To: Design. From: Engineering management.

Panel builders need a two-pole miniature circuit breaker for 35 mm rail, 63 A, 400 V AC, to protect a feeder's two conductors and switch it by hand. Volume: 1,000,000 a year. Works cost: at most 5 euros.

**Fit**
- Rail to IEC 60715, 35 x 7.5 mm, lips 1 mm thick; removable with one screwdriver.
- Two 18 mm modules wide. Panel cover opening 46 mm high, from 44 mm in front of the rail's front face (DIN 43880). A closed door stands 85 mm in front of that face.
- At most 105 mm high, including whatever releases it, at full travel.
- Conductors to 25 mm2, or comb pins 4 x 1.5 mm at 18 mm pitch, entering top and bottom; tightened from the front to 2.5 N m.
- Either side takes our auxiliary release, whose locating pad is 14 x 6.5 mm and 0.8 mm high.

**Duty (IEC 60947-2)**
- Breaks 15 kA. Fault gas must not leave toward the operator.
- Holds 1.05 times rated current for an hour, trips within an hour at 1.3 times, and trips at once somewhere between 5 and 10 times.
- A fault in one conductor opens both, even with the handle held on.
- Each conductor's true contact state is visible from the front.
- 6 kV impulse: 5.5 mm clearance, also across open contacts.
- At most 8 W lost per pole; terminals rise 80 K at most. Ambient -5 to 40 °C.
- Finger-safe, IP20.
- 10,000 operations by hand, at most 40 N on the handle.

**Making**
The work goes to our own installation-switchgear plant. There is no money for separate left-hand and right-hand tools, and at this rate nobody can fit inner pieces blind.

## Design

**What 18 mm has to hold**

Each conductor needs two terminals, a slow release for overload, a fast one for short circuit, a contact with 5.5 mm of air when open, and somewhere for a 15 kA arc to die. All of it shares an 18 mm module.

One case 36 mm wide would save a wall, but its inner works would have to go in from both sides of a middle wall. I make two identical poles instead, each a base and a cover that meet at mid-pole. All but one arc liner is laid into the open base, and one set of tools serves both poles. The terminals set the wall: the clamping cage is 13.5 wide, so 1.9 mm side walls leave 14.2, or 0.35 a side for low guide ribs and play. Walls of 2.5 would leave 13.0, and the cage would not go in.

Terminals take top and bottom. The overload strip lies under the upper terminal, the mechanism fills the nose, the magnet stands below it, and the arc chamber lies behind the magnet near the rail. Gas passes baffle posts, runs down a duct in the rail catch and leaves to the rear.

**Opening with the handle held**

A handle that drives the contact directly would hold it closed on a fault. So the toggle pushes a wire link, the link pushes a latch, and the latch stands on a carrier that holds the contact. While the latch's tooth rests on its prop, the carrier must follow. Take the prop away and the latch folds, whatever the handle does.

The bar swings 82 degrees. The first 11 set the tooth on its prop; the rest turn the carrier 28.6 degrees and leave the toggle 7.6 degrees past dead centre, where it stays. The open gap is 6.1, and at 19.5 from the pin the contacts touch after about 19 degrees. The remaining 10 lift the moving contact off the main pin, so one spring both opens the contact and loads it. At 31 N, 5.1 from the contact's tail, it gives 31 x 5.1 / 28.2 = 5.6 N at the tip. Play and flexing leave about 26 N, and so 4.7 N at the tip; the heating test must be passed with that.

A bridge contact breaking in two places would need a second 4 x 1 x 5 silver tip in each pole: 0.4 g more per breaker, or 400 kg of silver alloy a year. The cost aim rules that out. One silver-tin-oxide tip is brazed to the fixed contact, and the moving contact is silvered copper.

Switched on, the link pushes with about 29 N along a line 1.2 from the latch's pivot, so the tooth bears 29 x 1.2 / 6.5 = 5.4 N. It points straight at the main pin, so this force does not turn the trip lever. The latch carries it for years beside hot copper, hence glass-filled PPS. Carrier and lever are glass-filled PBT, which hardly swells in damp air and keeps its 0.2 running play.

A coupler joins the two trip levers with 10 degrees of lost motion. A release therefore frees only its own latch, and the falling carrier trips the neighbour. The carrier's red vane and a green flag on it pass behind a window, so the colour follows the contact and not the handle.

**Two releases in series**

For overload, current runs through a bimetal strip of 7 x 0.91. A separate heater would add an insulated piece; the strip already makes 63² x 0.45 mΩ = 1.8 W by itself. Its tip lifts the trip lever with a wire hook. I estimate 1 N and 110 K for release. The steel arc runner's upper leg is also the strip's bracket, and an M2.5 screw bends it over a rib to set the trip point. A flat braid keeps cable forces off that setting.

For short circuit, three turns of 3.2 mm wire pull a plunger 4 mm. Six turns in the same length would pull harder per ampere, but only 1.7 mm wire fits: 63 / 2.27 = 28 A/mm2, against 7.8 now. The plunger's spring holds 2.4 N. I estimate a trip at 7.7 times rated current, within 6.4 to 9.6. The brass push pin trips the lever, then drives the carrier back ahead of the main spring.

**Killing the arc**

Eleven steel plates, with runner and horn, make twelve gaps. At some 25 V each that is 300 V a pole and 600 V for two in series, against a peak of 400 x 1.414 = 566 V. That is only 6% over, on a guessed 25 V, so it isn't shown that the arc dies. The voltage per gap has to be measured before release; if it is low, thinner plates at a closer pitch must add gaps. Seven plates would give 400 V and fail. Steatite liners 1.5 thick stand between the running arc and the case's side walls.

**Terminals and rail**

A plain screw on a strand of wire spreads it and cannot take both a cable and a comb pin. Here an M5 screw bears on a fixed copper tongue and draws a steel cage forward. The gap opens to 7.9 for a 25 mm2 conductor about 7 thick. At 2.5 N m the pull is about 2.5 / (0.2 x 0.005) = 2,500 N, so the cage is C45 with thread through two laps. It must be hardened, which isn't in the model yet. A guard rides on it so that a wire cannot slip behind.

The case hooks 1.2 behind the rail's upper lip. One sprung catch serves both poles, half the pieces of a clip per pole. Its wedge draws the lower lip against the foot.

**How it is made**

- Plastic pieces are injection moulded. The shells draw along the pole's width with 0.5 degrees of draft, so most openings are notched into the meeting face. They are glass-filled, flame-retardant polyamide.
- Tongues, contacts, yoke, runner and plates come from strip in stock gauges, one thickness per piece.
- Plunger, core, push pin and rivets are cold headed, so they have no undercuts. Coil, link, hook and springs are formed from wire.
- Screws, nuts, main pins and braids are bought.

**Order of assembly**

The magnetic group and the thermal group are welded and brazed outside the case. The mechanism is built onto the thermal group in a nest, where the reset spring can be wound in the open. Then the base takes window, liner, toggle spring, toggle, arc chute, magnetic group, mechanism, calibration screw and link. The cover closes it, and the screw is set and locked. Two poles, the coupler and the rail clip are riveted together with six rivets; port plugs and tie bar come last.

**Check against the memo**

- Width: met, 2 x 18 = 36. Height: met, 92.8 of 105 with the catch pulled down. Door: met; the bar reaches 73.5 of 85 at mid-swing.
- Cover opening: met; the nose is 45. With the handle off, a square grip's lower corner would stand 23.3 below centre, 0.3 outside the opening, and the panel cover would have to be tipped over the bar or fitted with it up. So the grip's lower edge has a 1 mm bevel: 23.3 - 0.7 = 22.6, inside the opening's 23. The finger has a little less edge to push up on.
- Rail: met; recess 35.4 for 35, and a screwdriver pulls the catch 2.8, past its hold of at most 2.5. Auxiliary release: its pad fits, in a pocket 14.5 x 7 x 1 on either side; tripping by it is to be tested.
- Conductors and comb: met; the mouth is 9.4 x 8.6, and the clamp behind it opens to 7.9 for a conductor of about 7 and shuts to 0.5 for the 1.5 pin. Tightening torque: to be tested; I estimate the cage, once hardened, at 0.7 to 0.85 of yield.
- 15 kA: to be tested. Gas leaves to the rear: to be tested, since the case is not sealed and its ribs alone contain the gas.
- Overload times and the 5 to 10 band: to be tested; the upper estimate, 9.6, is close to the limit, and a softer plunger spring must lower it if it goes over. From 40 down to -5 °C the strip's trip current rises √(155 / 110) = 1.19 times, of the 1.3 / 1.05 = 1.24 allowed, so the setting's tolerance has to be worked out.
- Opening both poles with the handle held: met in the geometry; speed to be tested.
- True state shown: met; a welded contact holds the carrier 19 degrees from off, where the window still shows red.
- Clearance: 6.1 across open contacts, leaving 0.6 for play; about 6.5 to the nearest rivet. To be proved by the 6 kV test. The seam is weakest beside the screw heads, only about 2 from the end faces, so it is lapped 4 deep there.
- Loss: estimated 6.5 W a pole, to be tested, as is the terminals' 80 K over the ambient range.
- IP20: openings are narrower than a 12 mm finger; to be tested. An empty terminal run shut leaves a 1.25 slot behind its guard.
- Handle: the main springs store about 100 N mm over 21 mm of bar travel, 5 N on average; the peak is to be tested against 40 N.
- 10,000 operations: to be tested; the main spring works at about 910 MPa, under half its wire's strength. Play and flexing take about 5 degrees off the carrier's swing.
- Cost: not costed; pieces and assembly have to be priced against the 5 euros before release. Identical poles, one rail clip, a single tip per pole and a runner that doubles as bracket serve it.

design.py (build123d, millimetres) builds the pieces and their assembly, and ends with product, the parts list, where each made piece names the folder of its shop programs. Its other words: bodies: what moves as one, the first standing still; joins: how the copies of a body hold; joints: a tree, each at 0 in the pose drawn; stops: copies that meet at the end of a range; springs: their two ends; order: each copy with the way it comes from, and how far; show: about six seconds of the product at work; stands: false if it is held, hung or bolted down; mounted: what a wall, door or bench holds; yearly: how many are made in a year; spec: the ratings, loads, sizes and flows of such a product; tools: tool points with their payload. Part 1 of 2:

FILE: design.py
"""Two-pole miniature circuit breaker, 63 A, 400 V, for a 35 mm rail; drawn switched off."""

from functools import cache
from math import acos, asin, atan, atan2, degrees, pi, radians, tan

from build123d import *


# A pole is drawn from its side: X forward from the rail's face, Y up from the rail's middle, Z toward its cover.
DRAFT = 0.5
PLAY, RUN, TIGHT = 0.1, 0.2, 0.02  # RUN: on the diameter of a moulded running fit

# Case
PITCH = 18
HALF = PITCH / 2
FLOOR = 7.1  # inner face of the side walls
END, END_INSIDE = 42, 39.7
SHOULDER, NOSE, NOSE_INSIDE = 44, 22.5, 21.3
FRONT, BACK, FOOT = 61.5, -5, 2
RECESS, HOOK_TIP, LIP_SLOT = 17.7, 16.3, 1.2  # for the 35 x 7.5 hat rail of IEC 60715
OPENING = (-18, -1.4)  # in the nose, for the toggle
CHEEK, CHEEK_R, SEAL_R = 5, 7, 5.9
OUTLINE = [(0, -RECESS), (FOOT, -RECESS), (FOOT, -END), (SHOULDER, -END), (SHOULDER, -NOSE), (60.7, -NOSE), (FRONT, -13),
           (FRONT, OPENING[1]), (60.4, 13), (60.4, NOSE), (SHOULDER, NOSE), (SHOULDER, END), (-3.7, END), (BACK, 22),
           (-3.8, HOOK_TIP), (-LIP_SLOT, HOOK_TIP), (-LIP_SLOT, RECESS), (0, RECESS)]
NOSE_ROOM = [(42, -NOSE_INSIDE), (59.5, -NOSE_INSIDE), (60.2, -13), (60.2, OPENING[1]), (59.2, 13), (59.2, NOSE_INSIDE), (42, NOSE_INSIDE)]
ROOM = [(1.3, -16.4), (3.6, -16.4), (3.6, -38.2), (2.8, -38.2), (2.8, -END_INSIDE), (42, -END_INSIDE), *NOSE_ROOM, (42, END_INSIDE),
        (-2.5, END_INSIDE), (-3.7, 22), (-3, 19), (1.3, 19)]
RELIEF = 0.4  # depth of the sunken fields in the sides and round the screws
FIELD = [(32, 45), (14, 45), (14, 25), (7, 25), (7, -26.7), (14, -26.7), (14, -45), (32, -45)]
BAND = [(20, -18.7), (55, -18.7), (55, 11.5), (20, 11.5)]
PORT, PORT_SIZE, PORT_DEPTH = Vector(46, 17.2), (14.5, 7), 1
STUD, STUD_D = Vector(5, 0), 2  # of the port's plug
WINDOW, WINDOW_SIZE, WINDOW_TAPER = (59.55, 7.7, -3.9), (3.3, 1.8), 12
TOGGLE = Vector(56, -9.6)
MID_RIVET, CLIP_RIVET = (27.4, 2.8), (4.9, -34)
TUBES = [(4.9, 34), (40.5, 25.3), MID_RIVET, (40.5, -26.8), CLIP_RIVET]
RIVETS = [*TUBES, (TOGGLE.X, TOGGLE.Y)]
RIVET_D, RIVET_HEAD, RIVET_HEAD_H, RIVET_SEAT = 2, 3.9, 0.7, 7.2
TUBE_D, SPIGOT_D, SPIGOT_H, AXLE_D, AXLE_TOP = 5.8, 4.1, 4.6, 4.2, 6
LAP = [(2.8, -16.75), (0.9, -16.75), (0.9, 18.6), (-3.3, 18.6), (-4.05, 22), (-3.5, 31.2),
       (-2.45, 31.2), (-3, 22), (-2.45, 19.65), (1.95, 19.65), (1.95, -15.7), (2.8, -15.7)]
LAP_H = 5  # the base's back wall laps into the cover, for creepage to the rail
LIPS = [(33.2, 39.15, 42.6, 40.15), (33.2, -40.15, 42.6, -39.15), (41.7, 21.1, 44.5, 22.2),
        (37, -23.3, 43.1, -22.3), (42.1, -23.3, 43.1, -20.3), (42.1, -21.3, 48.3, -20.3)]
LIP_H, LEDGE = 4, 0.25  # the seam is also lapped beside screws, spring and yoke, and the cover lies on a ledge in the nose
# Pockets and strip gauges in the sides, at both ends: corners (x0, y0, x1, y1) under their depth
SIDE_MARKS = {0.5: [(32.5, 29, 37, END + 1)], 0.85: [(14, 38, 30, END + 1)], 1.25: [(21.5, 38.4, 28, 41)], 1: [(39, 36.2, 42.5, 39.7)],
              0.6: [(9.1, 29.1, 9.5, 41), (9.1, 29.1, 24.5, 29.5), (10, 32.3, 12, 32.7), (10, 37.3, 12, 37.7),
                    (18.8, 29.1, 19.2, 35.5), (22.5, 26.5, 22.9, 35.5), (18.8, 32.7, 22.9, 33.1)]}
ARROW = [(18.5, 17), (21, 19.5), (21, 18.9), (19.1, 17), (21, 15.1), (21, 14.5)]

# Terminals, for 25 mm2 or a comb's pins
SCREW_Y, SCREW_D, SCREW_L, SCREW_PITCH, SCREW_HOLE = 34.3, 5, 16, 0.8, 7
MOUTH, MOUTH_HALF, FUNNEL_Y = (9.2, 17.8), 4.7, 40.3
TONGUE_X, TONGUE_Y, TONGUE_T, TONGUE_R = 18.74, 27.4, 1.52, 1.9
SERRATIONS, SERRATION = (32, 34.9, 37.8), (0.2, 0.6, 4.8)  # coined across the tongues' backs
TONGUE_FACE = TONGUE_X + TONGUE_T / 2
HEAD_X = TONGUE_FACE + SCREW_L
CAGE_T, CAGE_R, CAGE_L, CAGE_HALF = 1.9, 2.9, 8.8, 5.8
CAGE_BACK, CAGE_TRAVEL, GUARD_T = 9.1, 7.45, 0.8
INNER_LAP = TONGUE_FACE + 0.55 + CAGE_T / 2
OUTER_LAP = INNER_LAP + CAGE_T + 0.5
CAGE = [(INNER_LAP, -3.5), (INNER_LAP, CAGE_HALF), (CAGE_BACK, CAGE_HALF), (CAGE_BACK, -CAGE_HALF), (OUTER_LAP, -CAGE_HALF), (OUTER_LAP, 5)]

# Current path and arc chamber: centre lines of the strips, which have stock gauges
STRIP_W = 7
BED = STRIP_W / 2 + PLAY
COIL_R, COIL_WIRE, COIL_PITCH, COIL_TURNS = 5.25, 3.2, 3.4, 3
COIL_X, COIL_START, LEAD_R, LEAD_LEAN, LEADS = 38.5, -14.3, 3.5, 30, (6, 3.5)
COIL_SLOPE = degrees(atan(COIL_PITCH / (2 * pi * COIL_R)))
WELD_X = COIL_X - COIL_R - COIL_WIRE / 2
FIXED_T, FIXED_R, FIXED_Y, TIP_X, TIP_SIZE = 1.21, 1.5, 6.35, 27, (4, 1, 5)  # it lies on the middle rivet's tube
FIXED = [(WELD_X - FIXED_T / 2, -1), (WELD_X - FIXED_T / 2, FIXED_Y), (23.5, FIXED_Y), (20, 2.3), (26.6, -2), (26.6, -21)]
LOWER_TONGUE = [(TONGUE_X, -39.5), (TONGUE_X, -TONGUE_Y), (WELD_X - TONGUE_T / 2, -TONGUE_Y), (WELD_X - TONGUE_T / 2, -19.5)]
UPPER_TONGUE = [(TONGUE_X, 39.5), (TONGUE_X, TONGUE_Y), (10.5, TONGUE_Y)]
BIMETAL_Y, BIMETAL_T, BIMETAL_ROOT, BIMETAL_TIP = 23, 0.91, -2.3, 35
BIMETAL_TOP, BIMETAL_UNDER = BIMETAL_Y + BIMETAL_T / 2, BIMETAL_Y - BIMETAL_T / 2
# The runner's upper leg is the bimetal's bracket: a leaf that the calibration screw bends over a rib, so that it has no play
RUNNER_T, RUNNER_R, BRACKET_Y = 0.91, 1.4, 20.3
RUNNER_Y = BIMETAL_UNDER - RUNNER_T / 2
RUNNER = [(2.55, -13.3), (2.55, 2.4), (21.5, 15.5), (21.5, BRACKET_Y), (8.5, BRACKET_Y), (5, RUNNER_Y), (BIMETAL_ROOT, RUNNER_Y)]
PIGTAIL_T = 1.6  # a flat braid, which keeps the cable's forces off the bimetal
PIGTAIL_ENDS = (BIMETAL_TOP + PIGTAIL_T / 2, TONGUE_Y - (TONGUE_T + PIGTAIL_T) / 2)
PIGTAIL = [(1.8, PIGTAIL_ENDS[0]), (5.2, PIGTAIL_ENDS[0]), (7.2, 27.6), (9.2, PIGTAIL_ENDS[1]), (14.3, PIGTAIL_ENDS[1])]
BRAID_T, BRAID_W = 2.6, 4.4
BRAID_Y = BIMETAL_UNDER - BRAID_T / 2
BRAID = [(42.3, 11), (29.8, 15.8), (29.8, BRAID_Y), (BIMETAL_TIP, BRAID_Y)]  # slack enough for the closed contact
SCREEN = [(26.9, 21.8), (28.1, 21.8), (28.1, 14), (31.5, 12.6), (31, 11.5), (26.9, 13.2)]  # a wall between arc and braid
HOOK_D, HOOK_R, HOOK_Z = 1, 1.5, 2.1
HOOK = [(30.5, BIMETAL_UNDER - HOOK_D / 2), (35.3, BIMETAL_UNDER - HOOK_D / 2), (35.3, 14), (38.8, 14)]
ADJUSTER_X, ADJUSTER_D, ADJUSTER_L, NUT_Y = 0.2, 2.5, 10, 27.9
PLATE_T, PLATE_H, PLATE_HALF, PLATE_TAB = 0.91, 19, 6, 6
PLATES, PLATE_PITCH, CHUTE, CHUTE_CHEEK_H = 11, 1.9, (14.65, -12), 15
LINER, LINER_T, LINER_PEGS = [(2.3, -2), (23.6, -2), (23.6, 17), (21.5, 17), (2.3, 3.5)], 1.5, [(8, 1.5), (18, 9)]

# Magnetic release: heights along the coil's axis
YOKE_T, YOKE_R, YOKE_W, NECK_D = 1.21, 1, 8, 4.8
YOKE_X, YOKE_TOP, YOKE_BOTTOM = 46.2, -0.6, -18.7
YOKE = [(COIL_X - 3, YOKE_TOP), (YOKE_X, YOKE_TOP), (YOKE_X, YOKE_BOTTOM), (COIL_X - 3, YOKE_BOTTOM)]
FORK_W = NECK_D + PLAY
BOBBIN_D, BOBBIN_BORE, BOBBIN_FLOOR, BOBBIN_RIM = 7.1, 5.4, -17, -2.25
PLUNGER_D, TAIL_D, POLE_FACE, STROKE = 5.2, 3, -7, 4
WELL_D, WELL = 3.1, (-14.2, -3.3)  # the spring's room in plunger and core
PUSH_D, PUSH_HEAD, PUSH_HEAD_H, PUSH_TIP = 1.6, 2.9, 0.8, 1.8


def polar(radius, angle):
    return Vector(radius, 0).rotate(Axis.Z, angle)


def heading(v):
    return degrees(atan2(v.Y, v.X))


def corner(a, b, opposite):
    """Angle between the sides a and b of a triangle."""
    return degrees(acos((a * a + b * b - opposite * opposite) / (2 * a * b)))


# Toggle and tie bar
OFF, THROW = -45, 82
DRUM_R, DRUM_HALF, ARM, NECK = 6.8, 4.85, 12.2, 1.55
HEAD_R, HEAD_FLAT, HEAD_HALF, BARB = 2.15, 1.85, 8, 0.8
FLANK = Edge.make_line((5, 3.1), (10, NECK))
BAR_R, BAR_HALF, FIN, GRIP, GRIP_HALF = 3.35, 17, 4, 5.3, 10.5

# Linkage
PIVOT, PIN_D, PIN_L = Vector(46.5, 10), 2, 14
CONTACT_T, KNUCKLE_R, SEAT_X, WIPE = 1.9, 2.1, 4.2, 11
SLOT, CHEEKS = CONTACT_T / 2 + PLAY, 2.8  # the carrier holds the live contact between two cheeks, which part it from latch and link
LEVEL, OUTER = CHEEKS + PLAY, 5  # latch and trip lever lie between these distances from the middle
POST_R, POST_A, POST_D, SOCKET_D = 9.1, -11, 2.6, 6.1  # the latch's post, from the main pin; under it is the socket for the contact's round tail
LATCH_L, LATCH_W, LATCH_EYE, EYE_A, BITE = 6.5, 3.4, 3.2, 10, 0.8
CRANK_R, CRANK_A, LINK_D, LINK_Z, LINK_LEGS = 4.5, 21, 1.5, 6.2, (4.2, 2.7)
POST = PIVOT + polar(POST_R, POST_A)
LATCH_A = POST_A + 180 + degrees(acos(LATCH_L / POST_R))  # the tooth bears straight toward the main pin
TOOTH = POST + polar(LATCH_L, LATCH_A) - PIVOT
RESET = 17  # at off the latch stands so far clear of its prop, which outlasts the play of the pins and the link's tolerance
EYE, LATCHED_EYE = [POST + polar(LATCH_EYE, LATCH_A + EYE_A + clear) for clear in (RESET, 0)]
CRANK = TOGGLE + polar(CRANK_R, CRANK_A)
LINK_L = (EYE - CRANK).length
REACH = CRANK_R + LINK_L  # at dead centre
TAKE_UP = heading(LATCHED_EYE - TOGGLE) - corner((LATCHED_EYE - TOGGLE).length, CRANK_R, LINK_L) - CRANK_A  # of the toggle, until the tooth bears
SWING = heading(TOGGLE - PIVOT) + corner((TOGGLE - PIVOT).length, (LATCHED_EYE - PIVOT).length, REACH) - heading(LATCHED_EYE - PIVOT)
COLLAPSE = heading(EYE - POST) - heading(TOGGLE - POST) + corner((TOGGLE - POST).length, LATCH_EYE, REACH)  # of a freed latch
LATCH_STOP = EYE - PIVOT + polar(LATCH_W / 2 + 1, heading(EYE - POST) + 90)
SLEEVE_R, SLEEVE_A, SLEEVE_D, COUPLER_D, TRIP = 8.3, 104, 3.8, 2, 10
SLEEVE = polar(SLEEVE_R, SLEEVE_A)
STRIKER, BEAK = polar(9.3, 196), polar(10.8, 120)  # where push pin and pull hook meet the trip lever
TOE = STRIKER + polar(1.2, 157)  # the striker's sole lies square over the push pin when the contacts are closed
CARRIER_R, CARRIER_A, RIM_R, BRIDGE, HUB_D, BOSS_D, FLAG_STUD = 11.5, -36, 12.35, 8.3, 4.4, 3.4, 2
FLAG_HUB, LATCH_HUB, STRIKER_D, BEAK_D, COLLAR_D = 2, 2.3, 2.6, 1.6, 3.2
SPRING_D = 5.5
# The spring's seat leans as far forward when off as back when on; drawn off, the spring stands on its rear shoulder
SPRING_SEAT = PIVOT + Vector(SEAT_X, KNUCKLE_R).rotate(Axis.Z, POST_A)
SPRING_FOOT = SPRING_SEAT - (0, SPRING_D / 2 * tan(radians(POST_A)))
TANG = [(SEAT_X + x, KNUCKLE_R + y, r) for x, y, r in ((1.3, 0, 0.3), (1.3, 2.4, 1), (-1.3, 2.4, 1), (-1.3, 0, 0.3))]
CONTACT = [*[(POST_R + KNUCKLE_R, side * KNUCKLE_R, KNUCKLE_R - 0.05) for side in (-1, 1)], *TANG, (0.8, KNUCKLE_R, 1), (-0.3, 2.8, 1), (-14, 5.3, 5),
           (-22.5, 5.1, 1), (-23, 2.9, 1), (-19.6, 0.3, 4), (-15, 1.2, 5), (-0.5, -4.8, 4), (5, -KNUCKLE_R, 5)]  # corners with their radii
PIN_SLOT = [Vector(POST_R, 0) - polar(POST_R, WIPE), Vector(0, -0.05)]  # the contact lifts off the main pin as it closes

# Rail clip, for the lower lip of the IEC 60715 rail: one for both poles
CATCH_HALF, CATCH_BACK, CATCH_FACE, CATCH_TIP, CATCH_END, CATCH_TRAVEL = 14.7, -3.7, -1.3, -15.2, -48, 2.8
WEDGE = 13  # the catch's face draws the lip against the foot
EAR, LUG_L, LUG_W, HOLDER_END = 6, 4.4, 5, -37.5
LUG_Y = CLIP_RIVET[1] + LUG_L / 2
DUCT_HALF, DUCT_TOP, OUTLET = 4.3, -19.5, (-39, -33)  # each pole's gas runs down a duct in the catch and leaves to the rear

# Coil springs: wire, outside diameter, active coils, free and fitted length
MAIN_SPRING = (0.8, SPRING_D, 4.5, 10.6, NOSE_INSIDE - SPRING_FOOT.Y)
PLUNGER_SPRING = (0.3, 2.85, 14, 17, WELL[1] - WELL[0] - PUSH_HEAD_H)
CATCH_SPRING = (0.5, 3.4, 10, 12.5, 10.5)
# Torsion springs: wire, coil radius, full turns, preload, and the two studs (radius, angle, diameter) that the legs press apart
TOGGLE_SPRING = (0.4, 3.5, 3, 55, (8.5, 228, 2), (6, 116, 1.5))
RESET_SPRING = (0.3, 2.6, 2, 55, (SLEEVE_R, SLEEVE_A, SLEEVE_D), (POST_R, POST_A, BOSS_D))
TOGGLE_COIL, RESET_COIL = TOGGLE + (0, 0, 0.4 - FLOOR), PIVOT + (0, 0, 0.4 - OUTER)

# Ribs of both shells, as corners (x0, y0, x1, y1) under the distance of their tops from the middle
POCKET_Y = (28.3, 29.45)
TERMINAL_RIBS = {
    0: [(6.5, POCKET_Y[0], 7.7, 37.2), (39.3, POCKET_Y[0], 40.9, END - 2), (38.5, 26, 43, POCKET_Y[1]),
        (HEAD_X - 1.7, POCKET_Y[0], HEAD_X - 0.2, END - 2)],  # the last takes the screwdriver's push
    BED: [(16, POCKET_Y[0], 22, POCKET_Y[1])],
    CAGE_HALF + CAGE_T / 2 + 0.15: [(7, 37, 34, END - 2), (7, POCKET_Y[0], 34, 31)],  # cage guides
}
RIBS = {
    0: [(7, POCKET_Y[0], 16.6, POCKET_Y[1]), (19.6, POCKET_Y[0], 40, POCKET_Y[1]), (14.7, 25.4, 20.8, 26.55), (19.6, 26, 20.8, 29),  # upper tongue
        (12, 17.8, 13.5, BRACKET_Y - RUNNER_T / 2), (18, BRACKET_Y + RUNNER_T / 2, 19.5, 21.9),  # the bracket bears on these two
        (24.5, 20, 28.1, 21.8),  # stops the opening contact short of the bimetal
        (7, -POCKET_Y[1], 17.9, -POCKET_Y[0]), (20.9, -POCKET_Y[1], 40, -POCKET_Y[0]),  # lower tongue
        (16.7, -29, 17.9, -25.4), (17, -26.55, 28.5, -25.4), (27.3, -26, 28.5, -4),  # gas duct
        (3, -23.2, 7.2, -22), *[(x, -23.2, x + 2.2, -22) for x in (8.8 + 2 * k * PLATE_PITCH for k in range(5))],  # baffle behind the plates
        (-3.9, 26.7, 4, NUT_Y - PLAY), (-3.9, NUT_Y + 2.1, 4, 31.2), (ADJUSTER_X + 2.6, 27, 4, 33),  # calibration nut
        (46.9, -20, 48.1, 1.3), (43, 0.1, 48, 1.3), (42, -22, 48.1, -19.4), (41.2, -25, 43, -19.4)],  # yoke
    2.4: [(3.15, -4.3, 4.3, -2.3)],  # arc runner
    2.9: [(-3.5, NUT_Y - 0.5, 3, 30.5), (SPRING_SEAT.X - 2, 20.1, SPRING_SEAT.X + 3.5, NOSE_INSIDE)],
    3.4: [(44.6, -16, 45.5, -3)],
    BED: [(11, 26, 16, 29), (-4, 21.4, 3.3, 23.4), (22, -29, 25, -26), (25.7, -20, 28, -4), (1, -15, 3.6, -4)],
    YOKE_W / 2 + PLAY: [(45, -16, 47.4, -3)],
    EAR - 1.2: [(FOOT + 1, CLIP_RIVET[1] - 3.8, 8.6, CLIP_RIVET[1] + 3.8)],
    PLATE_HALF + PLAY: [(3, CHUTE[1] - 8.8, 26, CHUTE[1] - 7.6), (3, CHUTE[1] + 7.6, 26, CHUTE[1] + 8.8)],  # arc chute
}


def level(z):
    return Plane.XY.offset(z)


def block(x0, y0, x1, y1, mode=Mode.ADD):
    with Locations(((x0 + x1) / 2, (y0 + y1) / 2)):
        Rectangle(abs(x1 - x0), abs(y1 - y0), mode=mode)


def discs(diameter, *centres, mode=Mode.ADD):
    with Locations(*centres):
        Circle(diameter / 2, mode=mode)


def sector(radius, start, end, mode=Mode.ADD):
    with BuildLine() as line:
        arc = CenterArc((0, 0), radius, start, end - start)
        Polyline(arc @ 1, (0, 0), arc @ 0)
    make_face(line.edges(), mode=mode)


def arc_slot(centre, radius, start, sweep_angle, width, mode=Mode.ADD):
    with BuildLine(mode=Mode.PRIVATE):
        arc = CenterArc(centre, radius, start, sweep_angle)
    SlotArc(arc, width, mode=mode)


def extrude_drafted(*amounts, mode=Mode.ADD):
    """Extrudes the sketch along Z by each amount, narrowing by the mould's draft."""
    solids = []
    for prism in extrude(amount=1, mode=Mode.PRIVATE).solids():
        section = prism.faces().sort_by(Axis.Z)[0]
        for amount in amounts:
            solid = Solid.extrude(section, (0, 0, amount))
            sides = [face for face in solid.faces() if abs(face.normal_at().Z) < 0.5]
            solids.append(solid.draft(sides, Plane(section.center(), z_dir=(0, 0, amount)), DRAFT))
    add(solids, mode=mode)


def strip(path, thickness, radius, width=STRIP_W):
    """Bent strip along a centre line, with its inner bend radius."""
    with BuildPart() as part:
        with BuildLine() as line:
            FilletPolyline(*path, radius=radius + thickness / 2)
        with BuildSketch(Plane(path[0], x_dir=(0, 0, 1), z_dir=Vector(path[1]) - Vector(path[0]))):
            Rectangle(width, thickness)
        sweep(path=line.wire())
    return part.part


def wire(path, diameter):
    with BuildPart() as part:
        with BuildSketch(Plane(path @ 0, z_dir=path % 0)):
            Circle(diameter / 2)
        sweep(path=path)
    return part.part


def turned(profile):
    with BuildPart() as part:
        with BuildSketch(Plane.XZ):
            Polygon(*profile)
        revolve(axis=Axis.Z)
    return part.part


@cache
def shell():
    """What base and cover have in common. It lies on its outer side; its rim is still as high as the pole is wide."""
    side, lean = level(-HALF), tan(radians(DRAFT))
    with BuildPart() as part:
        for amount in (FLOOR - HALF, FLOOR + HALF):
            with BuildSketch(level(-FLOOR)):
                Polygon(*OUTLINE)
                discs(2 * CHEEK_R, TOGGLE)
            extrude_drafted(amount)
        fillet([e for e in part.edges().group_by(Axis.Z)[0] if abs(e.center().Y) > END - 0.5], 1.3)
        with BuildSketch(level(HALF)):
            Polygon(*ROOM)
            arc_slot(TOGGLE, CRANK_R, CRANK_A, THROW, LINK_D + 0.8)  # room for the link
        extrude_drafted(-FLOOR - HALF, mode=Mode.SUBTRACT)

        for top in {*RIBS, *TERMINAL_RIBS}:
            with BuildSketch(level(-FLOOR)):
                for rib in RIBS.get(top, []):
                    block(*rib)
                for x0, y0, x1, y1 in TERMINAL_RIBS.get(top, []):
                    block(x0, y0, x1, y1)
                    block(x0, -y0, x1, -y1)
            extrude_drafted(FLOOR - top)
        for diameter, top, centres in ((TUBE_D, 0, TUBES), (TUBE_D, CHEEK, [TOGGLE]), (HUB_D, OUTER + PLAY, [PIVOT]),
                                       (4.4, BED + LINER_T, LINER_PEGS), (2, BED + PLAY, LINER_PEGS)):
            with BuildSketch(level(-FLOOR)):
                discs(diameter, *centres)
            extrude_drafted(FLOOR - top)

        for end in (1, -1):
            for depth, x0, x1, half in ((0.6, 4, SHOULDER + 6, 5.2), (1.05, 31.5, 37, FLOOR), (0.9, 39, 42.7, HALF + 1)):  # steps in the end face
                with BuildSketch(Plane((0, end * (END - depth), 0), x_dir=(1, 0, 0), z_dir=(0, end, lean))):
                    with Locations(((x0 + x1) / 2, 0)):
                        RectangleRounded(x1 - x0, 2 * half, 5 if x1 > SHOULDER else 0.3)
                extrude(amount=2, mode=Mode.SUBTRACT)
            with BuildSketch():  # wire mouth
                Polygon((MOUTH[0], end * 39), (MOUTH[1], end * 39), (MOUTH[1], end * END), (MOUTH[0] + FUNNEL_Y - END, end * END),
                        (MOUTH[0], end * FUNNEL_Y))
            extrude_drafted(-MOUTH_HALF, mode=Mode.SUBTRACT)
            with BuildSketch(Plane((SHOULDER - RELIEF, end * SCREW_Y, 0), x_dir=(0, end, 0), z_dir=(1, 0, lean))):
                SlotCenterPoint((5, 0), (0, 0), 10.2)
            extrude(amount=1, mode=Mode.SUBTRACT)
            with BuildSketch(Plane.YZ.offset(SHOULDER)):
                discs(SCREW_HOLE, (end * SCREW_Y, 0))
            extrude(amount=-6, mode=Mode.SUBTRACT)
            with BuildSketch(Plane.YZ.offset(HEAD_X)):
                discs(SCREW_D + 0.6, (end * SCREW_Y, 0))
            extrude(amount=-2, mode=Mode.SUBTRACT)
        with BuildSketch():  # way in to the calibration screw
            block(-1.7, END_INSIDE - 1, ADJUSTER_X + 1.1, END + 1)
        extrude_drafted(-2.7, mode=Mode.SUBTRACT)
        with BuildSketch(Plane.XZ.offset(-26)):
            discs(ADJUSTER_D + 0.3, (ADJUSTER_X, 0))
        extrude(amount=-6, mode=Mode.SUBTRACT)
        with BuildSketch():  # gas vent into the rail catch's duct
            block(FOOT - 1, -POCKET_Y[0], FOOT + 2, -23.5)
        extrude_drafted(-4, mode=Mode.SUBTRACT)

        for outline, run_out, slope in ((FIELD, 31.5, 0.1), (BAND, 52, 0.04)):  # air gap between neighbours, running out toward the front
            with BuildPart(mode=Mode.SUBTRACT):
                with BuildSketch(side) as field:
                    Polygon(*outline)
                    fillet([v for v in field.vertices() if abs(v.Y) < 30], 1.5)
                    discs(9.2, MID_RIVET, mode=Mode.SUBTRACT)
                extrude(amount=RELIEF)
                split(bisect_by=Plane((run_out, 0, -HALF), z_dir=(-slope, 0, -1)))
        with BuildSketch(side):  # seats for an auxiliary switch
            with Locations((14, 14.4)):
                SlotOverall(16, 8, rotation=90)
            discs(4, (0, 29))
        extrude(amount=0.7, mode=Mode.SUBTRACT)
        for depth, marks in SIDE_MARKS.items():
            with BuildSketch(side):
                for x0, y0, x1, y1 in marks:
                    block(x0, y0, x1, y1)
                    block(x0, -y0, x1, -y1)
            extrude(amount=depth, mode=Mode.SUBTRACT)
        with BuildSketch(side):  # arrow beside the seat
            Polygon(*ARROW)
            block(22.4, 15.7, 22.9, 18.3)
            block(24.6, 15.4, 25.1, 18.6)
        extrude(amount=0.6, mode=Mode.SUBTRACT)
        with BuildSketch(side):
            with Locations(PORT):
                SlotOverall(*PORT_SIZE)
        extrude(amount=PORT_DEPTH, mode=Mode.SUBTRACT)
        with BuildSketch(side):
            arc_slot(PIVOT, SLEEVE_R, SLEEVE_A - TRIP, SWING + TRIP, COUPLER_D + 0.6)
            discs(STUD_D, PORT + STUD)
        extrude(amount=HALF - FLOOR, mode=Mode.SUBTRACT)
        with BuildSketch(side):
            discs(1, TOGGLE + (SEAL_R, 0))  # for a sealing wire
        extrude(amount=HALF - CHEEK, mode=Mode.SUBTRACT)
        with Locations(*[(x, y, -(HALF + RIVET_SEAT) / 2) for x, y in RIVETS if (x, y) != CLIP_RIVET]):
            Cone(2.6, 2.1, HALF - RIVET_SEAT, mode=Mode.SUBTRACT)
        with BuildSketch(side):
            add(ear_seat())
        extrude(amount=HALF - EAR, mode=Mode.SUBTRACT)
    return part.part


def ear_seat():
    with BuildSketch() as seat:
        SlotCenterPoint(Vector(CLIP_RIVET) - (2, 0), CLIP_RIVET, 5.2)
    return seat.sketch


def window_seat():
    with BuildPart() as seat:
        with BuildSketch(Plane(WINDOW, x_dir=(0, 0, 1), z_dir=(1, 0, 0))) as hole:
            SlotOverall(*WINDOW_SIZE)
        extrude(amount=2, taper=-WINDOW_TAPER)
        extrude(hole.sketch, amount=-0.5)
    return seat.part


def nose_room(grown):
    return offset(Polygon(*NOSE_ROOM, mode=Mode.PRIVATE), grown, kind=Kind.INTERSECTION, mode=Mode.PRIVATE)


def make_base():
    with BuildPart() as base:
        add(shell())
        with BuildSketch(level(HALF)):  # only the nose's wall runs on across the whole pole
            block(BACK - 1, -END - 1, SHOULDER + PLAY, END + 1)
        extrude_drafted(-HALF, mode=Mode.SUBTRACT)
        with BuildSketch(level(HALF)):
            block(TOGGLE.X + 3.5, OPENING[0], FRONT + 3, OPENING[1])
        extrude_drafted(-HALF - CHEEK, mode=Mode.SUBTRACT)
        with BuildSketch(level(FLOOR)):
            add(nose_room(LEDGE))
        extrude(amount=HALF, mode=Mode.SUBTRACT)
        on = [TOGGLE + (FLANK @ t).rotate(Axis.Z, OFF + THROW) for t in (0.32, 0.45)]
        off = [TOGGLE + (FLANK.mirror(Plane.XZ) @ t).rotate(Axis.Z, OFF) for t in (0.32, 0.8)]
        with BuildSketch(level(-FLOOR)):  # the toggle's two stops
            Polygon(*on, (FRONT - PLAY, OPENING[1]), (60.3, -0.4), (58.9, -3))
            Polygon(*off, (60.9, -18.4), (59.9, -18.8), (58.1, -16.9))
        extrude_drafted(FLOOR + CHEEK - PLAY)
        with BuildSketch(level(-FLOOR)):  # the carrier's stop and the braid's screen
            with Locations(Location(PIVOT, POST_A + CARRIER_A)):
                block(8, -7, 10.2, 0)
            Polygon(*SCREEN)
        extrude_drafted(FLOOR - 1.5)
        with BuildSketch(level(-FLOOR)):  # the main spring's pocket
            for side in (1, -1):
                block(SPRING_SEAT.X + side * 2.9, 20.5, SPRING_SEAT.X + side * 3.9, NOSE - 0.5)
        extrude_drafted(FLOOR + 2.4)
        with BuildSketch(level(-FLOOR)):
            Polygon(*LAP)
        extrude_drafted(FLOOR + LAP_H)
        with BuildSketch(level(-FLOOR)):
            for lip in LIPS:
                block(*lip)
        extrude_drafted(FLOOR + LIP_H)
        radius, angle, diameter = TOGGLE_SPRING[4]
        for d, top, centres in ((SPIGOT_D, SPIGOT_H, TUBES), (AXLE_D, AXLE_TOP, [TOGGLE]), (diameter, -CHEEK, [TOGGLE + polar(radius, angle)])):
            with BuildSketch(level(-EAR)):  # spigots, axle and spring stud
                discs(d, *centres)
            extrude_drafted(EAR + top, *([EAR - FLOOR] if top < 0 else []))
        with BuildSketch(level(-RIVET_SEAT)):
            discs(RIVET_D + 4 * PLAY, *RIVETS)
        extrude_drafted(2 * FLOOR, mode=Mode.SUBTRACT)
        with BuildSketch():  # holds the main pin upright until the cover is on
            discs(PIN_D - TIGHT, PIVOT)
        extrude(amount=-PIN_L / 2, mode=Mode.SUBTRACT)
        add(window_seat(), mode=Mode.SUBTRACT)
    return base.part


def make_cover():
    with BuildPart() as cover:
        add(shell().mirror(Plane.XY))
        split(bisect_by=Plane.XY)
        for grown, top in ((-2 * PLAY, FLOOR), (LEDGE - PLAY, HALF)):  # room for the base's nose wall
            with BuildSketch():
                block(SHOULDER, -NOSE - 1, FRONT + 3, NOSE + 1)
                add(nose_room(grown), mode=Mode.SUBTRACT)
                block(TOGGLE.X, OPENING[0] + PLAY, FRONT + 3, OPENING[1] - PLAY, mode=Mode.SUBTRACT)
            extrude(amount=top, mode=Mode.SUBTRACT)
        with BuildSketch():  # the cheek stays beside the toggle
            block(TOGGLE.X + 3, -NOSE, FRONT + 3, NOSE)
        extrude(amount=CHEEK, mode=Mode.SUBTRACT)
        with BuildSketch():
            Polygon(*LAP)
        extrude_drafted(LAP_H + 0.2, mode=Mode.SUBTRACT)
        with BuildSketch():
            for lip in LIPS:
                block(*lip)
        extrude_drafted(LIP_H + 0.2, mode=Mode.SUBTRACT)
        with BuildSketch():
            discs(SPIGOT_D, *TUBES)
        extrude_drafted(SPIGOT_H + 0.2, mode=Mode.SUBTRACT)
        for diameter, depth, centres in ((AXLE_D - PLAY, AXLE_TOP, [TOGGLE]), (PIN_D + PLAY, FLOOR, [PIVOT]), (RIVET_D + RUN, HALF, RIVETS)):
            with BuildSketch():  # the axle stands on its socket's floor, under the rivet's head
                discs(diameter, *centres)
            extrude(amount=depth, mode=Mode.SUBTRACT)
        for diameter, mouth, centres in ((SPIGOT_D, 0, TUBES), (AXLE_D, CHEEK, [TOGGLE]), (PIN_D + RUN, OUTER + PLAY, [PIVOT])):
            with Locations(*[Vector(centre) + (0, 0, mouth) for centre in centres]):  # lead-ins
                Cone(diameter / 2 + 0.8, diameter / 2 - 0.2, 1, mode=Mode.SUBTRACT)
    return cover.part


def make_window():
    with BuildPart() as window:
        with BuildSketch():
            SlotOverall(*[size - 0.16 for size in WINDOW_SIZE])  # room for the glue
        extrude(amount=1.15, taper=-WINDOW_TAPER)
    return window.part


def make_port_plug():
    floor = HALF - PORT_DEPTH - FLOOR
    with BuildPart() as plug:
        with BuildSketch():
            SlotOverall(*[size + 0.3 for size in PORT_SIZE])  # squeezed into the port
        extrude(amount=0.8)
        with Locations(STUD):  # its barb springs out behind the port's floor
            add(turned([(0, 0), (STUD_D / 2, 0), (STUD_D / 2, -floor), (STUD_D / 2 + 0.35, -floor), (STUD_D / 2 - 0.3, -floor - 1), (0, -floor - 1)]))
    return plug.part


def rivet_profile():
    grip = HALF + RIVET_SEAT
    return [(0, grip + RIVET_HEAD_H), (RIVET_HEAD / 2 - 0.2, grip + RIVET_HEAD_H), (RIVET_HEAD / 2, grip + RIVET_HEAD_H - 0.2),
            (RIVET_HEAD / 2, grip), (RIVET_D / 2, grip)]


def make_rivet():
    head = rivet_profile()
    return turned(head + [(r, -z) for r, z in reversed(head)])


def head_section(clearance=0, mode=Mode.ADD):
    with BuildSketch(mode=Mode.PRIVATE) as head:
        Circle(HEAD_R + clearance)
        block(HEAD_FLAT + clearance, -3, 3, 3, mode=Mode.SUBTRACT)
        block(-BARB - clearance, -HEAD_R - clearance, 0, HEAD_R + clearance)  # barbs for the tie bar
        for side in (1, -1):
            block(-3, side * (NECK + clearance), -BARB - clearance, side * 3, mode=Mode.SUBTRACT)
    add(head.sketch, mode=mode)


def make_toggle():
    flank = [FLANK @ 0, FLANK @ 1, Vector(ARM, NECK)]
    with BuildPart() as toggle:
        with BuildSketch():
            Circle(DRUM_R)
            Polygon(*flank, *[(p.X, -p.Y) for p in reversed(flank)])
            with Locations(polar(DRUM_R, -OFF)):  # groove for the sealing wire
                SlotOverall(2.9, 1.4, rotation=-OFF, mode=Mode.SUBTRACT)
        extrude_drafted(DRUM_HALF, -DRUM_HALF)
        with BuildSketch():
            with Locations((ARM, 0)):
                head_section()
        extrude_drafted(HEAD_HALF, -HEAD_HALF)
        for side in (1, -1):  # cored from both sides
            with BuildSketch(level(side * DRUM_HALF)):
                arc_slot((0, 0), 4.3, 110, 265, 2)
                SlotCenterPoint((5.2, 0), (6, 0), 2)
            extrude_drafted(side * (0.6 - DRUM_HALF), mode=Mode.SUBTRACT)
        radius, angle, diameter = TOGGLE_SPRING[5]
        with BuildSketch(level(-DRUM_HALF)):  # spring stud
            discs(diameter, polar(radius, angle - OFF))
        extrude(amount=-1.6)
        with BuildSketch():
            discs(LINK_D + RUN, polar(CRANK_R, CRANK_A - OFF))
        extrude(amount=HEAD_HALF, both=True, mode=Mode.SUBTRACT)
        with BuildSketch(level(-DRUM_HALF)):  # the bore tapers as its axle does
            discs(AXLE_D + RUN, (0, 0))
        extrude_drafted(2 * DRUM_HALF, mode=Mode.SUBTRACT)
        for side in (1, -1):
            with BuildSketch(level(side * HEAD_HALF)):
                discs(2, (ARM, 0))
            extrude_drafted(-side * HEAD_HALF, mode=Mode.SUBTRACT)
    return toggle.part


def make_tie_bar():
    with BuildPart() as bar:
        with BuildSketch():
            Circle(BAR_R)
            Polygon((0, -1.9), (GRIP - 1, -1.9), (GRIP + 1, 0.1), (GRIP + 1, 0.7), (0, 0.7))  # fin, bevelled below to pass the panel cover
            block(-4, -4, -2, 4, mode=Mode.SUBTRACT)
            block(-4, -NECK - 0.05, 0, NECK + 0.05, mode=Mode.SUBTRACT)  # its lips snap behind the toggles' heads
            head_section(0.05, Mode.SUBTRACT)
        extrude_drafted(BAR_HALF, -BAR_HALF)
        with BuildSketch(Plane.XZ):  # the fin swells to a finger grip
            with BuildLine():
                ThreePointArc((FIN, GRIP_HALF), (GRIP, 0), (FIN, -GRIP_HALF))
                Polyline((FIN, -GRIP_HALF), (FIN - 0.1, -BAR_HALF), (8, -BAR_HALF), (8, BAR_HALF), (FIN - 0.1, BAR_HALF), (FIN, GRIP_HALF))
            make_face()
        extrude(amount=BAR_R, both=True, mode=Mode.SUBTRACT)
        with BuildSketch():  # web between the two heads
            block(0, -2.4, 2.1, 2.4)
        extrude(amount=HALF - HEAD_HALF - 0.05, both=True)
        with BuildSketch(level(-BAR_HALF)):  # notch at its right end
            block(-3, 1.5, 2, 4)
        extrude(amount=2.5, mode=Mode.SUBTRACT)
    return bar.part


def make_link():
    with BuildLine() as line:
        FilletPolyline((0, 0, -LINK_LEGS[0]), (0, 0, 0), (LINK_L, 0, 0), (LINK_L, 0, -LINK_LEGS[1]), radius=LINK_D)
    return wire(line.wire(), LINK_D)


def trip_lever_outline():
    with BuildSketch() as outline:
        with Locations(Rot(0, 0, heading(TOOTH))):  # prop for the latch's tooth
            block(0, -1.5, TOOTH.length, BITE)
        Circle(TOOTH.length - 0.03, mode=Mode.INTERSECT)
        Circle(HUB_D / 2)
        for start, end, width in ((Vector(), SLEEVE, 3), (Vector(), STRIKER, STRIKER_D), (STRIKER, TOE, STRIKER_D), (SLEEVE, BEAK, BEAK_D)):
            SlotCenterPoint((start + end) / 2, end, width)
    return outline.sketch


def contact_slot():
    """The room between the carrier's cheeks, which ends in the socket for the contact's tail."""
    with BuildPart() as slot:
        with BuildSketch(Plane.YZ.offset(BRIDGE)):
            Rectangle(24, 2 * SLOT)
        extrude(amount=-30, taper=-DRAFT)
        with BuildSketch():
            SlotCenterPoint((BRIDGE, 0), (POST_R, 0), 2 * KNUCKLE_R + RUN)
        extrude(amount=SLOT, both=True)
    return slot.part


def make_carrier():
    """Its X points from the main pin to the post, as the contact's and the flag's do."""
    post = (POST_R, 0)
    with BuildPart() as carrier:
        with BuildSketch():
            sector(CARRIER_R, CARRIER_A, 13)
            discs(HUB_D + 0.5, (0, 0))
            discs(SOCKET_D, post)
            Circle(CARRIER_R, mode=Mode.INTERSECT)
        extrude(amount=CHEEKS, both=True)
        with BuildSketch(level(-1.9)):  # its rim shields the window
            sector(RIM_R, CARRIER_A, 16)
            Circle(CARRIER_R - 1, mode=Mode.SUBTRACT)
        extrude(amount=1.9 + SLOT)
        with BuildSketch(level(SLOT)):  # the upper cheek reaches well beyond the link's leg
            sector(RIM_R, -50, 13)
            sector(7.8, 225, 315)
            sector(6, 210, 315)
        extrude(amount=CHEEKS - SLOT)
        add(contact_slot(), mode=Mode.SUBTRACT)
        with BuildSketch(level(-CHEEKS)):  # red vane, hub and boss for the reset spring
            sector(CARRIER_R, CARRIER_A, 13)
            Circle(CARRIER_R - 1.2, mode=Mode.SUBTRACT)
            discs(HUB_D, (0, 0))
            discs(BOSS_D, post)
        extrude(amount=CHEEKS - OUTER)
        with BuildSketch(level(-OUTER)):
            discs(FLAG_STUD, post)
        extrude(amount=OUTER + RUN - FLOOR)
        with BuildSketch(level(CHEEKS)):  # stops of the trip lever, both ways, and of the latch's reset
            sector(6, 210, 300)
            Circle(4, mode=Mode.SUBTRACT)
            for turn in (0, -TRIP):
                add(trip_lever_outline(), rotation=turn - POST_A, mode=Mode.SUBTRACT)
            discs(2, LATCH_STOP.rotate(Axis.Z, -POST_A))
        extrude(amount=OUTER - LEVEL)
        with BuildSketch(level(CHEEKS)):
            discs(POST_D, post)
        extrude_drafted(FLOOR - RUN - CHEEKS)
        with BuildSketch():
            discs(PIN_D + RUN, (0, 0))
        extrude(amount=OUTER, both=True, mode=Mode.SUBTRACT)
    return carrier.part


def make_flag():
    with BuildPart() as flag:
        with BuildSketch(level(-OUTER)):
            sector(RIM_R, -12, 12)
            Circle(CARRIER_R + 0.05, mode=Mode.SUBTRACT)
        extrude(amount=3)
        with BuildSketch(level(-OUTER)):
            sector(RIM_R, -12, 12)
            Circle(POST_R + 0.8, mode=Mode.SUBTRACT)
            discs(2 * FLAG_HUB, (POST_R, 0))
            discs(FLAG_STUD - TIGHT, (POST_R, 0), mode=Mode.SUBTRACT)
        extrude(amount=OUTER + RUN - FLOOR)
    return flag.part


def make_latch():
    eye = polar(LATCH_EYE, EYE_A)
    with BuildPart() as latch:
        with BuildSketch(level(LEVEL)):
            Circle(LATCH_HUB)
            SlotCenterPoint(eye / 2, eye, LATCH_W)
            Polygon((LATCH_EYE, 0), (LATCH_L, 0), (LATCH_L - 0.3, 1.2), (LATCH_EYE + 0.8, 2), (LATCH_EYE, 2))  # tooth
            discs(POST_D + RUN, (0, 0), mode=Mode.SUBTRACT)
        extrude(amount=OUTER - LEVEL)
        with BuildSketch(level(LINK_Z - LINK_LEGS[1] - PLAY)):  # a blind hole, which shrouds the end of the link
            discs(LINK_D + RUN, eye)
        extrude(amount=OUTER, mode=Mode.SUBTRACT)
    return latch.part


def make_trip_lever():
    """The striker unlatches and then hammers the contact open. The coupler stands in one pole's sleeve and has lost motion in the
    other's slot: a release frees its own latch only, and its falling carrier trips the neighbour."""
    with BuildPart() as lever:
        with BuildSketch(level(LEVEL)):
            add(trip_lever_outline())
        extrude(amount=OUTER - LEVEL)
        with BuildSketch(level(LEVEL)):
            arc_slot((0, 0), SLEEVE_R, SLEEVE_A - TRIP, 2 * TRIP, SLEEVE_D)
        extrude_drafted(FLOOR - RUN - LEVEL)
        with BuildSketch(level(LEVEL)):
            SlotCenterPoint((STRIKER + TOE) / 2, TOE, STRIKER_D)
        extrude_drafted(-0.9 - LEVEL)
        for centre, diameter, end in ((BEAK, BEAK_D, HOOK_Z - 0.8), (SLEEVE, SLEEVE_D, RUN - FLOOR)):
            with BuildSketch(level(LEVEL)):
                discs(diameter, centre)
            extrude_drafted(end - LEVEL)
        with BuildSketch(level(FLOOR - RUN)):
            arc_slot((0, 0), SLEEVE_R, SLEEVE_A - TRIP, 2 * TRIP, COUPLER_D + RUN)
        extrude_drafted(-3.2, mode=Mode.SUBTRACT)
        with BuildSketch():
            discs(PIN_D + RUN, (0, 0))
            discs(COUPLER_D + PLAY, SLEEVE)
        extrude(amount=FLOOR, both=True, mode=Mode.SUBTRACT)
    return lever.part


def make_coupler():
    half = [(0, 5), (COUPLER_D / 2 - 0.2, 5), (COUPLER_D / 2, 4.6), (COUPLER_D / 2, 0.8), (COLLAR_D / 2, 0.8)]
    return turned(half + [(r, -z) for r, z in reversed(half)])


def make_moving_contact():
    with BuildPart() as contact:
        with BuildSketch():
            with BuildLine():
                FilletPolyline(*[corner[:2] for corner in CONTACT], radius=[corner[2] for corner in CONTACT], close=True)
            make_face()
            SlotArc(Edge.make_line(*PIN_SLOT), PIN_D + PLAY, mode=Mode.SUBTRACT)
        extrude(amount=CONTACT_T / 2, both=True)
    return contact.part


def make_fixed_contact():
    return strip(FIXED, FIXED_T, FIXED_R)


def make_contact_tip():
    with BuildPart() as tip:
        Box(*TIP_SIZE)
        fillet(tip.edges().filter_by(Axis.Y), 0.5)
    return tip.part


def tongue(path, end):
    with BuildPart() as part:
        add(strip(path, TONGUE_T, TONGUE_R))
        with Locations(*[(TONGUE_X - (TONGUE_T - SERRATION[0]) / 2, end * y) for y in SERRATIONS]):
            Box(*SERRATION, mode=Mode.SUBTRACT)
    return part.part


def make_lower_tongue():
    return tongue(LOWER_TONGUE, -1)


def make_upper_tongue():
    return tongue(UPPER_TONGUE, 1)


def make_arc_runner():
    return strip(RUNNER, RUNNER_T, RUNNER_R)


def make_bimetal():
    with BuildPart() as bimetal:
        with BuildSketch(Plane.XZ):
            block(BIMETAL_ROOT, -STRIP_W / 2, BIMETAL_TIP, STRIP_W / 2)
        extrude(amount=BIMETAL_T / 2, both=True)
    return bimetal.part


def make_braid():
    return strip(BRAID, BRAID_T, 0.7, BRAID_W)


def make_pigtail():
    return strip(PIGTAIL, PIGTAIL_T, 0.4)


def make_pull_hook():
    with BuildLine() as line:
        FilletPolyline(*HOOK, radius=HOOK_R)
    return wire(line.wire(), HOOK_D)


def coil_path():
    """Helix about Z from the side nearest the rail; both leads turn off along the axis and lean in to the middle of their strips."""
    reach = LEAD_R * tan(radians(90 + LEAD_LEAN - COIL_SLOPE) / 2)
    with BuildLine() as line:
        helix = Helix(COIL_PITCH, COIL_PITCH * COIL_TURNS, COIL_R, (0, 0, COIL_START))
        for at, way, lead in ((0, -1, LEADS[0]), (1, 1, LEADS[1])):
            tangent, out = helix % at * way, Vector(0, 0, way).rotate(Axis.X, LEAD_LEAN)
            bend = TangentArc(helix @ at, helix @ at + (tangent + out) * reach, tangent=tangent)
            Line(bend @ 1, bend @ 1 + out * lead)
    return line.wire()


def make_coil():
    return wire(coil_path(), COIL_WIRE)


def make_yoke():
    with BuildPart() as yoke:
        add(strip(YOKE, YOKE_T, YOKE_R, YOKE_W))
        with BuildSketch(Plane.XZ):  # forks for the necks of core and bobbin
            SlotCenterPoint((COIL_X - 3, 0), (COIL_X, 0), FORK_W)
        extrude(amount=20, both=True, mode=Mode.SUBTRACT)
    return yoke.part


def make_bobbin():
    foot = YOKE_BOTTOM + YOKE_T / 2 + 0.05
    taper = (BOBBIN_RIM - foot) * tan(radians(DRAFT))
    return turned([(TAIL_D / 2 + PLAY, foot - 1.4), (NECK_D / 2, foot - 1.4), (NECK_D / 2, foot), (BOBBIN_D / 2 - taper, foot), (BOBBIN_D / 2, BOBBIN_RIM),
                   (BOBBIN_BORE / 2 + taper, BOBBIN_RIM), (BOBBIN_BORE / 2, BOBBIN_FLOOR), (TAIL_D / 2 + PLAY, BOBBIN_FLOOR)])


def core_profile(bore=PUSH_D / 2 + PLAY):
    flange = YOKE_TOP - YOKE_T / 2 - 0.05
    return [(bore, WELL[1]), (WELL_D / 2, WELL[1]), (WELL_D / 2, POLE_FACE), (BOBBIN_BORE / 2, POLE_FACE), (BOBBIN_BORE / 2, BOBBIN_RIM),
            (BOBBIN_D / 2, BOBBIN_RIM), (BOBBIN_D / 2, flange), (NECK_D / 2, flange), (NECK_D / 2, 0), (bore, 0)]


def make_core():
    return turned(core_profile())


def plunger_profile():
    return [(0, BOBBIN_FLOOR - 4.5), (TAIL_D / 2, BOBBIN_FLOOR - 4.5), (TAIL_D / 2, BOBBIN_FLOOR), (PLUNGER_D / 2, BOBBIN_FLOOR),
            (PLUNGER_D / 2, POLE_FACE - STROKE), (WELL_D / 2, POLE_FACE - STROKE), (WELL_D / 2, WELL[0]), (0, WELL[0])]


def make_plunger():
    return turned(plunger_profile())


def push_pin_profile():
    return [(0, WELL[0]), (PUSH_HEAD / 2, WELL[0]), (PUSH_HEAD / 2, WELL[0] + PUSH_HEAD_H), (PUSH_D / 2, WELL[0] + PUSH_HEAD_H),
            (PUSH_D / 2, PUSH_TIP), (0, PUSH_TIP)]


def make_push_pin():
    return turned(push_pin_profile())


def splitter_plate_blank():
    top, tab = PLATE_H / 2, PLATE_TAB / 2
    half = [(PLATE_HALF, -top), (PLATE_HALF, -tab), (FLOOR - PLAY, -tab), (FLOOR - PLAY, tab), (PLATE_HALF, tab), (PLATE_HALF, top),
            (4, top), (0.7, top - 6), (0.7, top - 9)]
    return half + [(-x, y) for x, y in reversed(half)]


def make_splitter_plate():
    with BuildPart() as plate:
        with BuildSketch():
            Polygon(*splitter_plate_blank())
        extrude(amount=PLATE_T / 2, both=True)
    return plate.part


def make_chute_cheek():
    with BuildPart() as cheek:
        with BuildSketch():
            RectangleRounded(PLATES * PLATE_PITCH + 0.7, CHUTE_CHEEK_H, 1)
            with GridLocations(PLATE_PITCH, 0, PLATES, 1):
                Rectangle(PLATE_T, PLATE_TAB - 0.08, mode=Mode.SUBTRACT)
        extrude(amount=0.5, both=True)
    return cheek.part


def make_arc_liner():
    with BuildPart() as liner:
        with BuildSketch() as outline:
            Polygon(*LINER)
            fillet(outline.vertices(), 1)
            discs(2.4, *LINER_PEGS, mode=Mode.SUBTRACT)
        extrude(amount=LINER_T / 2, both=True)
    return liner.part


def make_cage():
    with BuildPart() as cage:
        add(strip(CAGE, CAGE_T, CAGE_R, CAGE_L))
        with BuildSketch(Plane.YZ.offset(TONGUE_FACE)):  # tapped through both laps
            Circle(SCREW_D / 2)
        extrude(amount=3 * CAGE_T, mode=Mode.SUBTRACT)
    return cage.part


def make_guard():
    """A frame on the cage's rim, shut in by the case. Its tail shields the room behind the rising cage."""
    back, front, wall = CAGE_BACK - CAGE_T / 2 - PLAY, OUTER_LAP + CAGE_T / 2 + PLAY, CAGE_T / 2
    with BuildPart() as guard:
        with BuildSketch(level(CAGE_L / 2)):
            block(3, -4.6, back, 4.6)
            block(back, -CAGE_HALF - 0.5, front + 1, CAGE_HALF + 0.5)
            block(MOUTH[0] + 3 * PLAY, wall - CAGE_HALF, INNER_LAP - wall, CAGE_HALF - wall, mode=Mode.SUBTRACT)
        extrude(amount=GUARD_T)
        with BuildSketch(level(CAGE_L / 2)):  # the cage carries it by these two ribs
            block(back - 1, -3, back, 3)
            block(front, -3, front + 1, 3)
        extrude(amount=-1.1)
        with BuildSketch(Plane.XZ):  # a ramp leads the wire from the mouth's funnel into the cage
            top, floor = FUNNEL_Y - SCREW_Y - PLAY, CAGE_BACK + wall
            Polygon((MOUTH[0] + PLAY, top), (MOUTH[0] + 3 * PLAY, top), (floor, CAGE_L / 2), (MOUTH[0] + PLAY, CAGE_L / 2))
        extrude(amount=4.6, both=True)
    return guard.part


def make_terminal_screw():
    with BuildPart() as screw:
        with BuildSketch(Plane.XZ):
            with BuildLine():
                Polyline((0, 3.7), (0, -SCREW_L), (1.9, -SCREW_L), (SCREW_D / 2, 0.6 - SCREW_L), (SCREW_D / 2, 0), (4.75, 0), (4.75, 1.7))
                TangentArc((0, 3.7), (4.75, 1.7), tangent=(1, 0))
            make_face()
        revolve(axis=Axis.Z)
        for angle in (0, 90):  # combined slot and cross recess
            with BuildSketch(Plane.XZ.rotated((0, 0, angle))):
                Polygon((-2.7, 3.8), (-1, 0.9), (1, 0.9), (2.7, 3.8))
            extrude(amount=0.5, both=True, mode=Mode.SUBTRACT)
        with Locations((0, 0, 2.35)):
            Cone(0.7, 1.7, 2.9, mode=Mode.SUBTRACT)
    return screw.part


def make_calibration_screw():
    with BuildPart() as screw:
        Cylinder(ADJUSTER_D / 2, ADJUSTER_L, align=(Align.CENTER, Align.CENTER, Align.MAX))
        chamfer(screw.edges().sort_by(Axis.Z)[0], 0.3)
        with BuildSketch():
            RegularPolygon(0.65, 6, major_radius=False)
        extrude(amount=-2, mode=Mode.SUBTRACT)
    return screw.part


def make_calibration_nut():
    with BuildPart() as nut:
        with BuildSketch():
            RegularPolygon(2.5, 6, major_radius=False, rotation=30)
            Circle(ADJUSTER_D / 2, mode=Mode.SUBTRACT)
        extrude(amount=2)
    return nut.part

def make_main_pin():
    with BuildPart() as pin:
        Cylinder(PIN_D / 2, PIN_L, align=(Align.CENTER, Align.CENTER, Align.MIN))
        chamfer(pin.edges().filter_by(GeomType.CIRCLE), 0.2)
    return pin.part


def ducts(bottom, top, mode=Mode.ADD):
    for x in (-HALF, HALF):
        block(x - DUCT_HALF, bottom, x + DUCT_HALF, top, mode=mode)


def catch_channel():
    with BuildPart() as channel:
        with BuildSketch(level(FOOT)):
            block(-CATCH_HALF - 0.25, HOLDER_END - 1, CATCH_HALF + 0.25, -RECESS + 1)
            block(1.5 - PITCH, -30.5, PITCH - 1.5, DUCT_TOP)
        extrude_drafted(CATCH_BACK - PLAY / 2 - FOOT)
        with BuildSketch(level(FOOT)):
            block(1.5 - PITCH, -END - 1, PITCH - 1.5, HOLDER_END)
            ducts(*OUTLET)
        extrude_drafted(BACK - FOOT)
    return channel.part


def make_clip_holder():
    """Drawn from the front: X across, Y up, Z forward."""
    with BuildPart() as holder:
        with BuildSketch(level(FOOT)):
            block(-PITCH, -END, PITCH, -RECESS)
        extrude_drafted(BACK - FOOT)
        add(catch_channel(), mode=Mode.SUBTRACT)
        with BuildSketch(Plane.ZY):
            Polygon((-LIP_SLOT, -RECESS), (BACK, -RECESS), (BACK, -19.5))  # lead-in for the rail
            Polygon((BACK, HOLDER_END), (BACK, -END), (-2.5, -END))
        extrude(amount=PITCH, both=True, mode=Mode.SUBTRACT)
        with BuildSketch(level(CATCH_BACK - PLAY)):  # the middle ear is also spring seat and stop
            block(-LUG_W / 2, LUG_Y - LUG_L, LUG_W / 2, LUG_Y)
        extrude_drafted(CLIP_RIVET[0] - CATCH_BACK + PLAY)
        with BuildSketch(Plane.ZY):
            discs(LUG_L - RUN, CLIP_RIVET)
        extrude(amount=LUG_W / 2 - PLAY, both=True)
        for side in (1, -1):  # ears under the rivet's heads
            with BuildSketch(Plane.ZY.offset(side * (HALF + (EAR + RIVET_SEAT) / 2))):
                discs(4.9, CLIP_RIVET)
                block(FOOT - 1, CLIP_RIVET[1] - 2.45, CLIP_RIVET[0], CLIP_RIVET[1] + 2.45)
            extrude(amount=(RIVET_SEAT - EAR) / 2, both=True)
        with BuildSketch(Plane.ZY):
            discs(RIVET_D + PLAY, CLIP_RIVET)
        extrude(amount=PITCH, both=True, mode=Mode.SUBTRACT)
    return holder.part
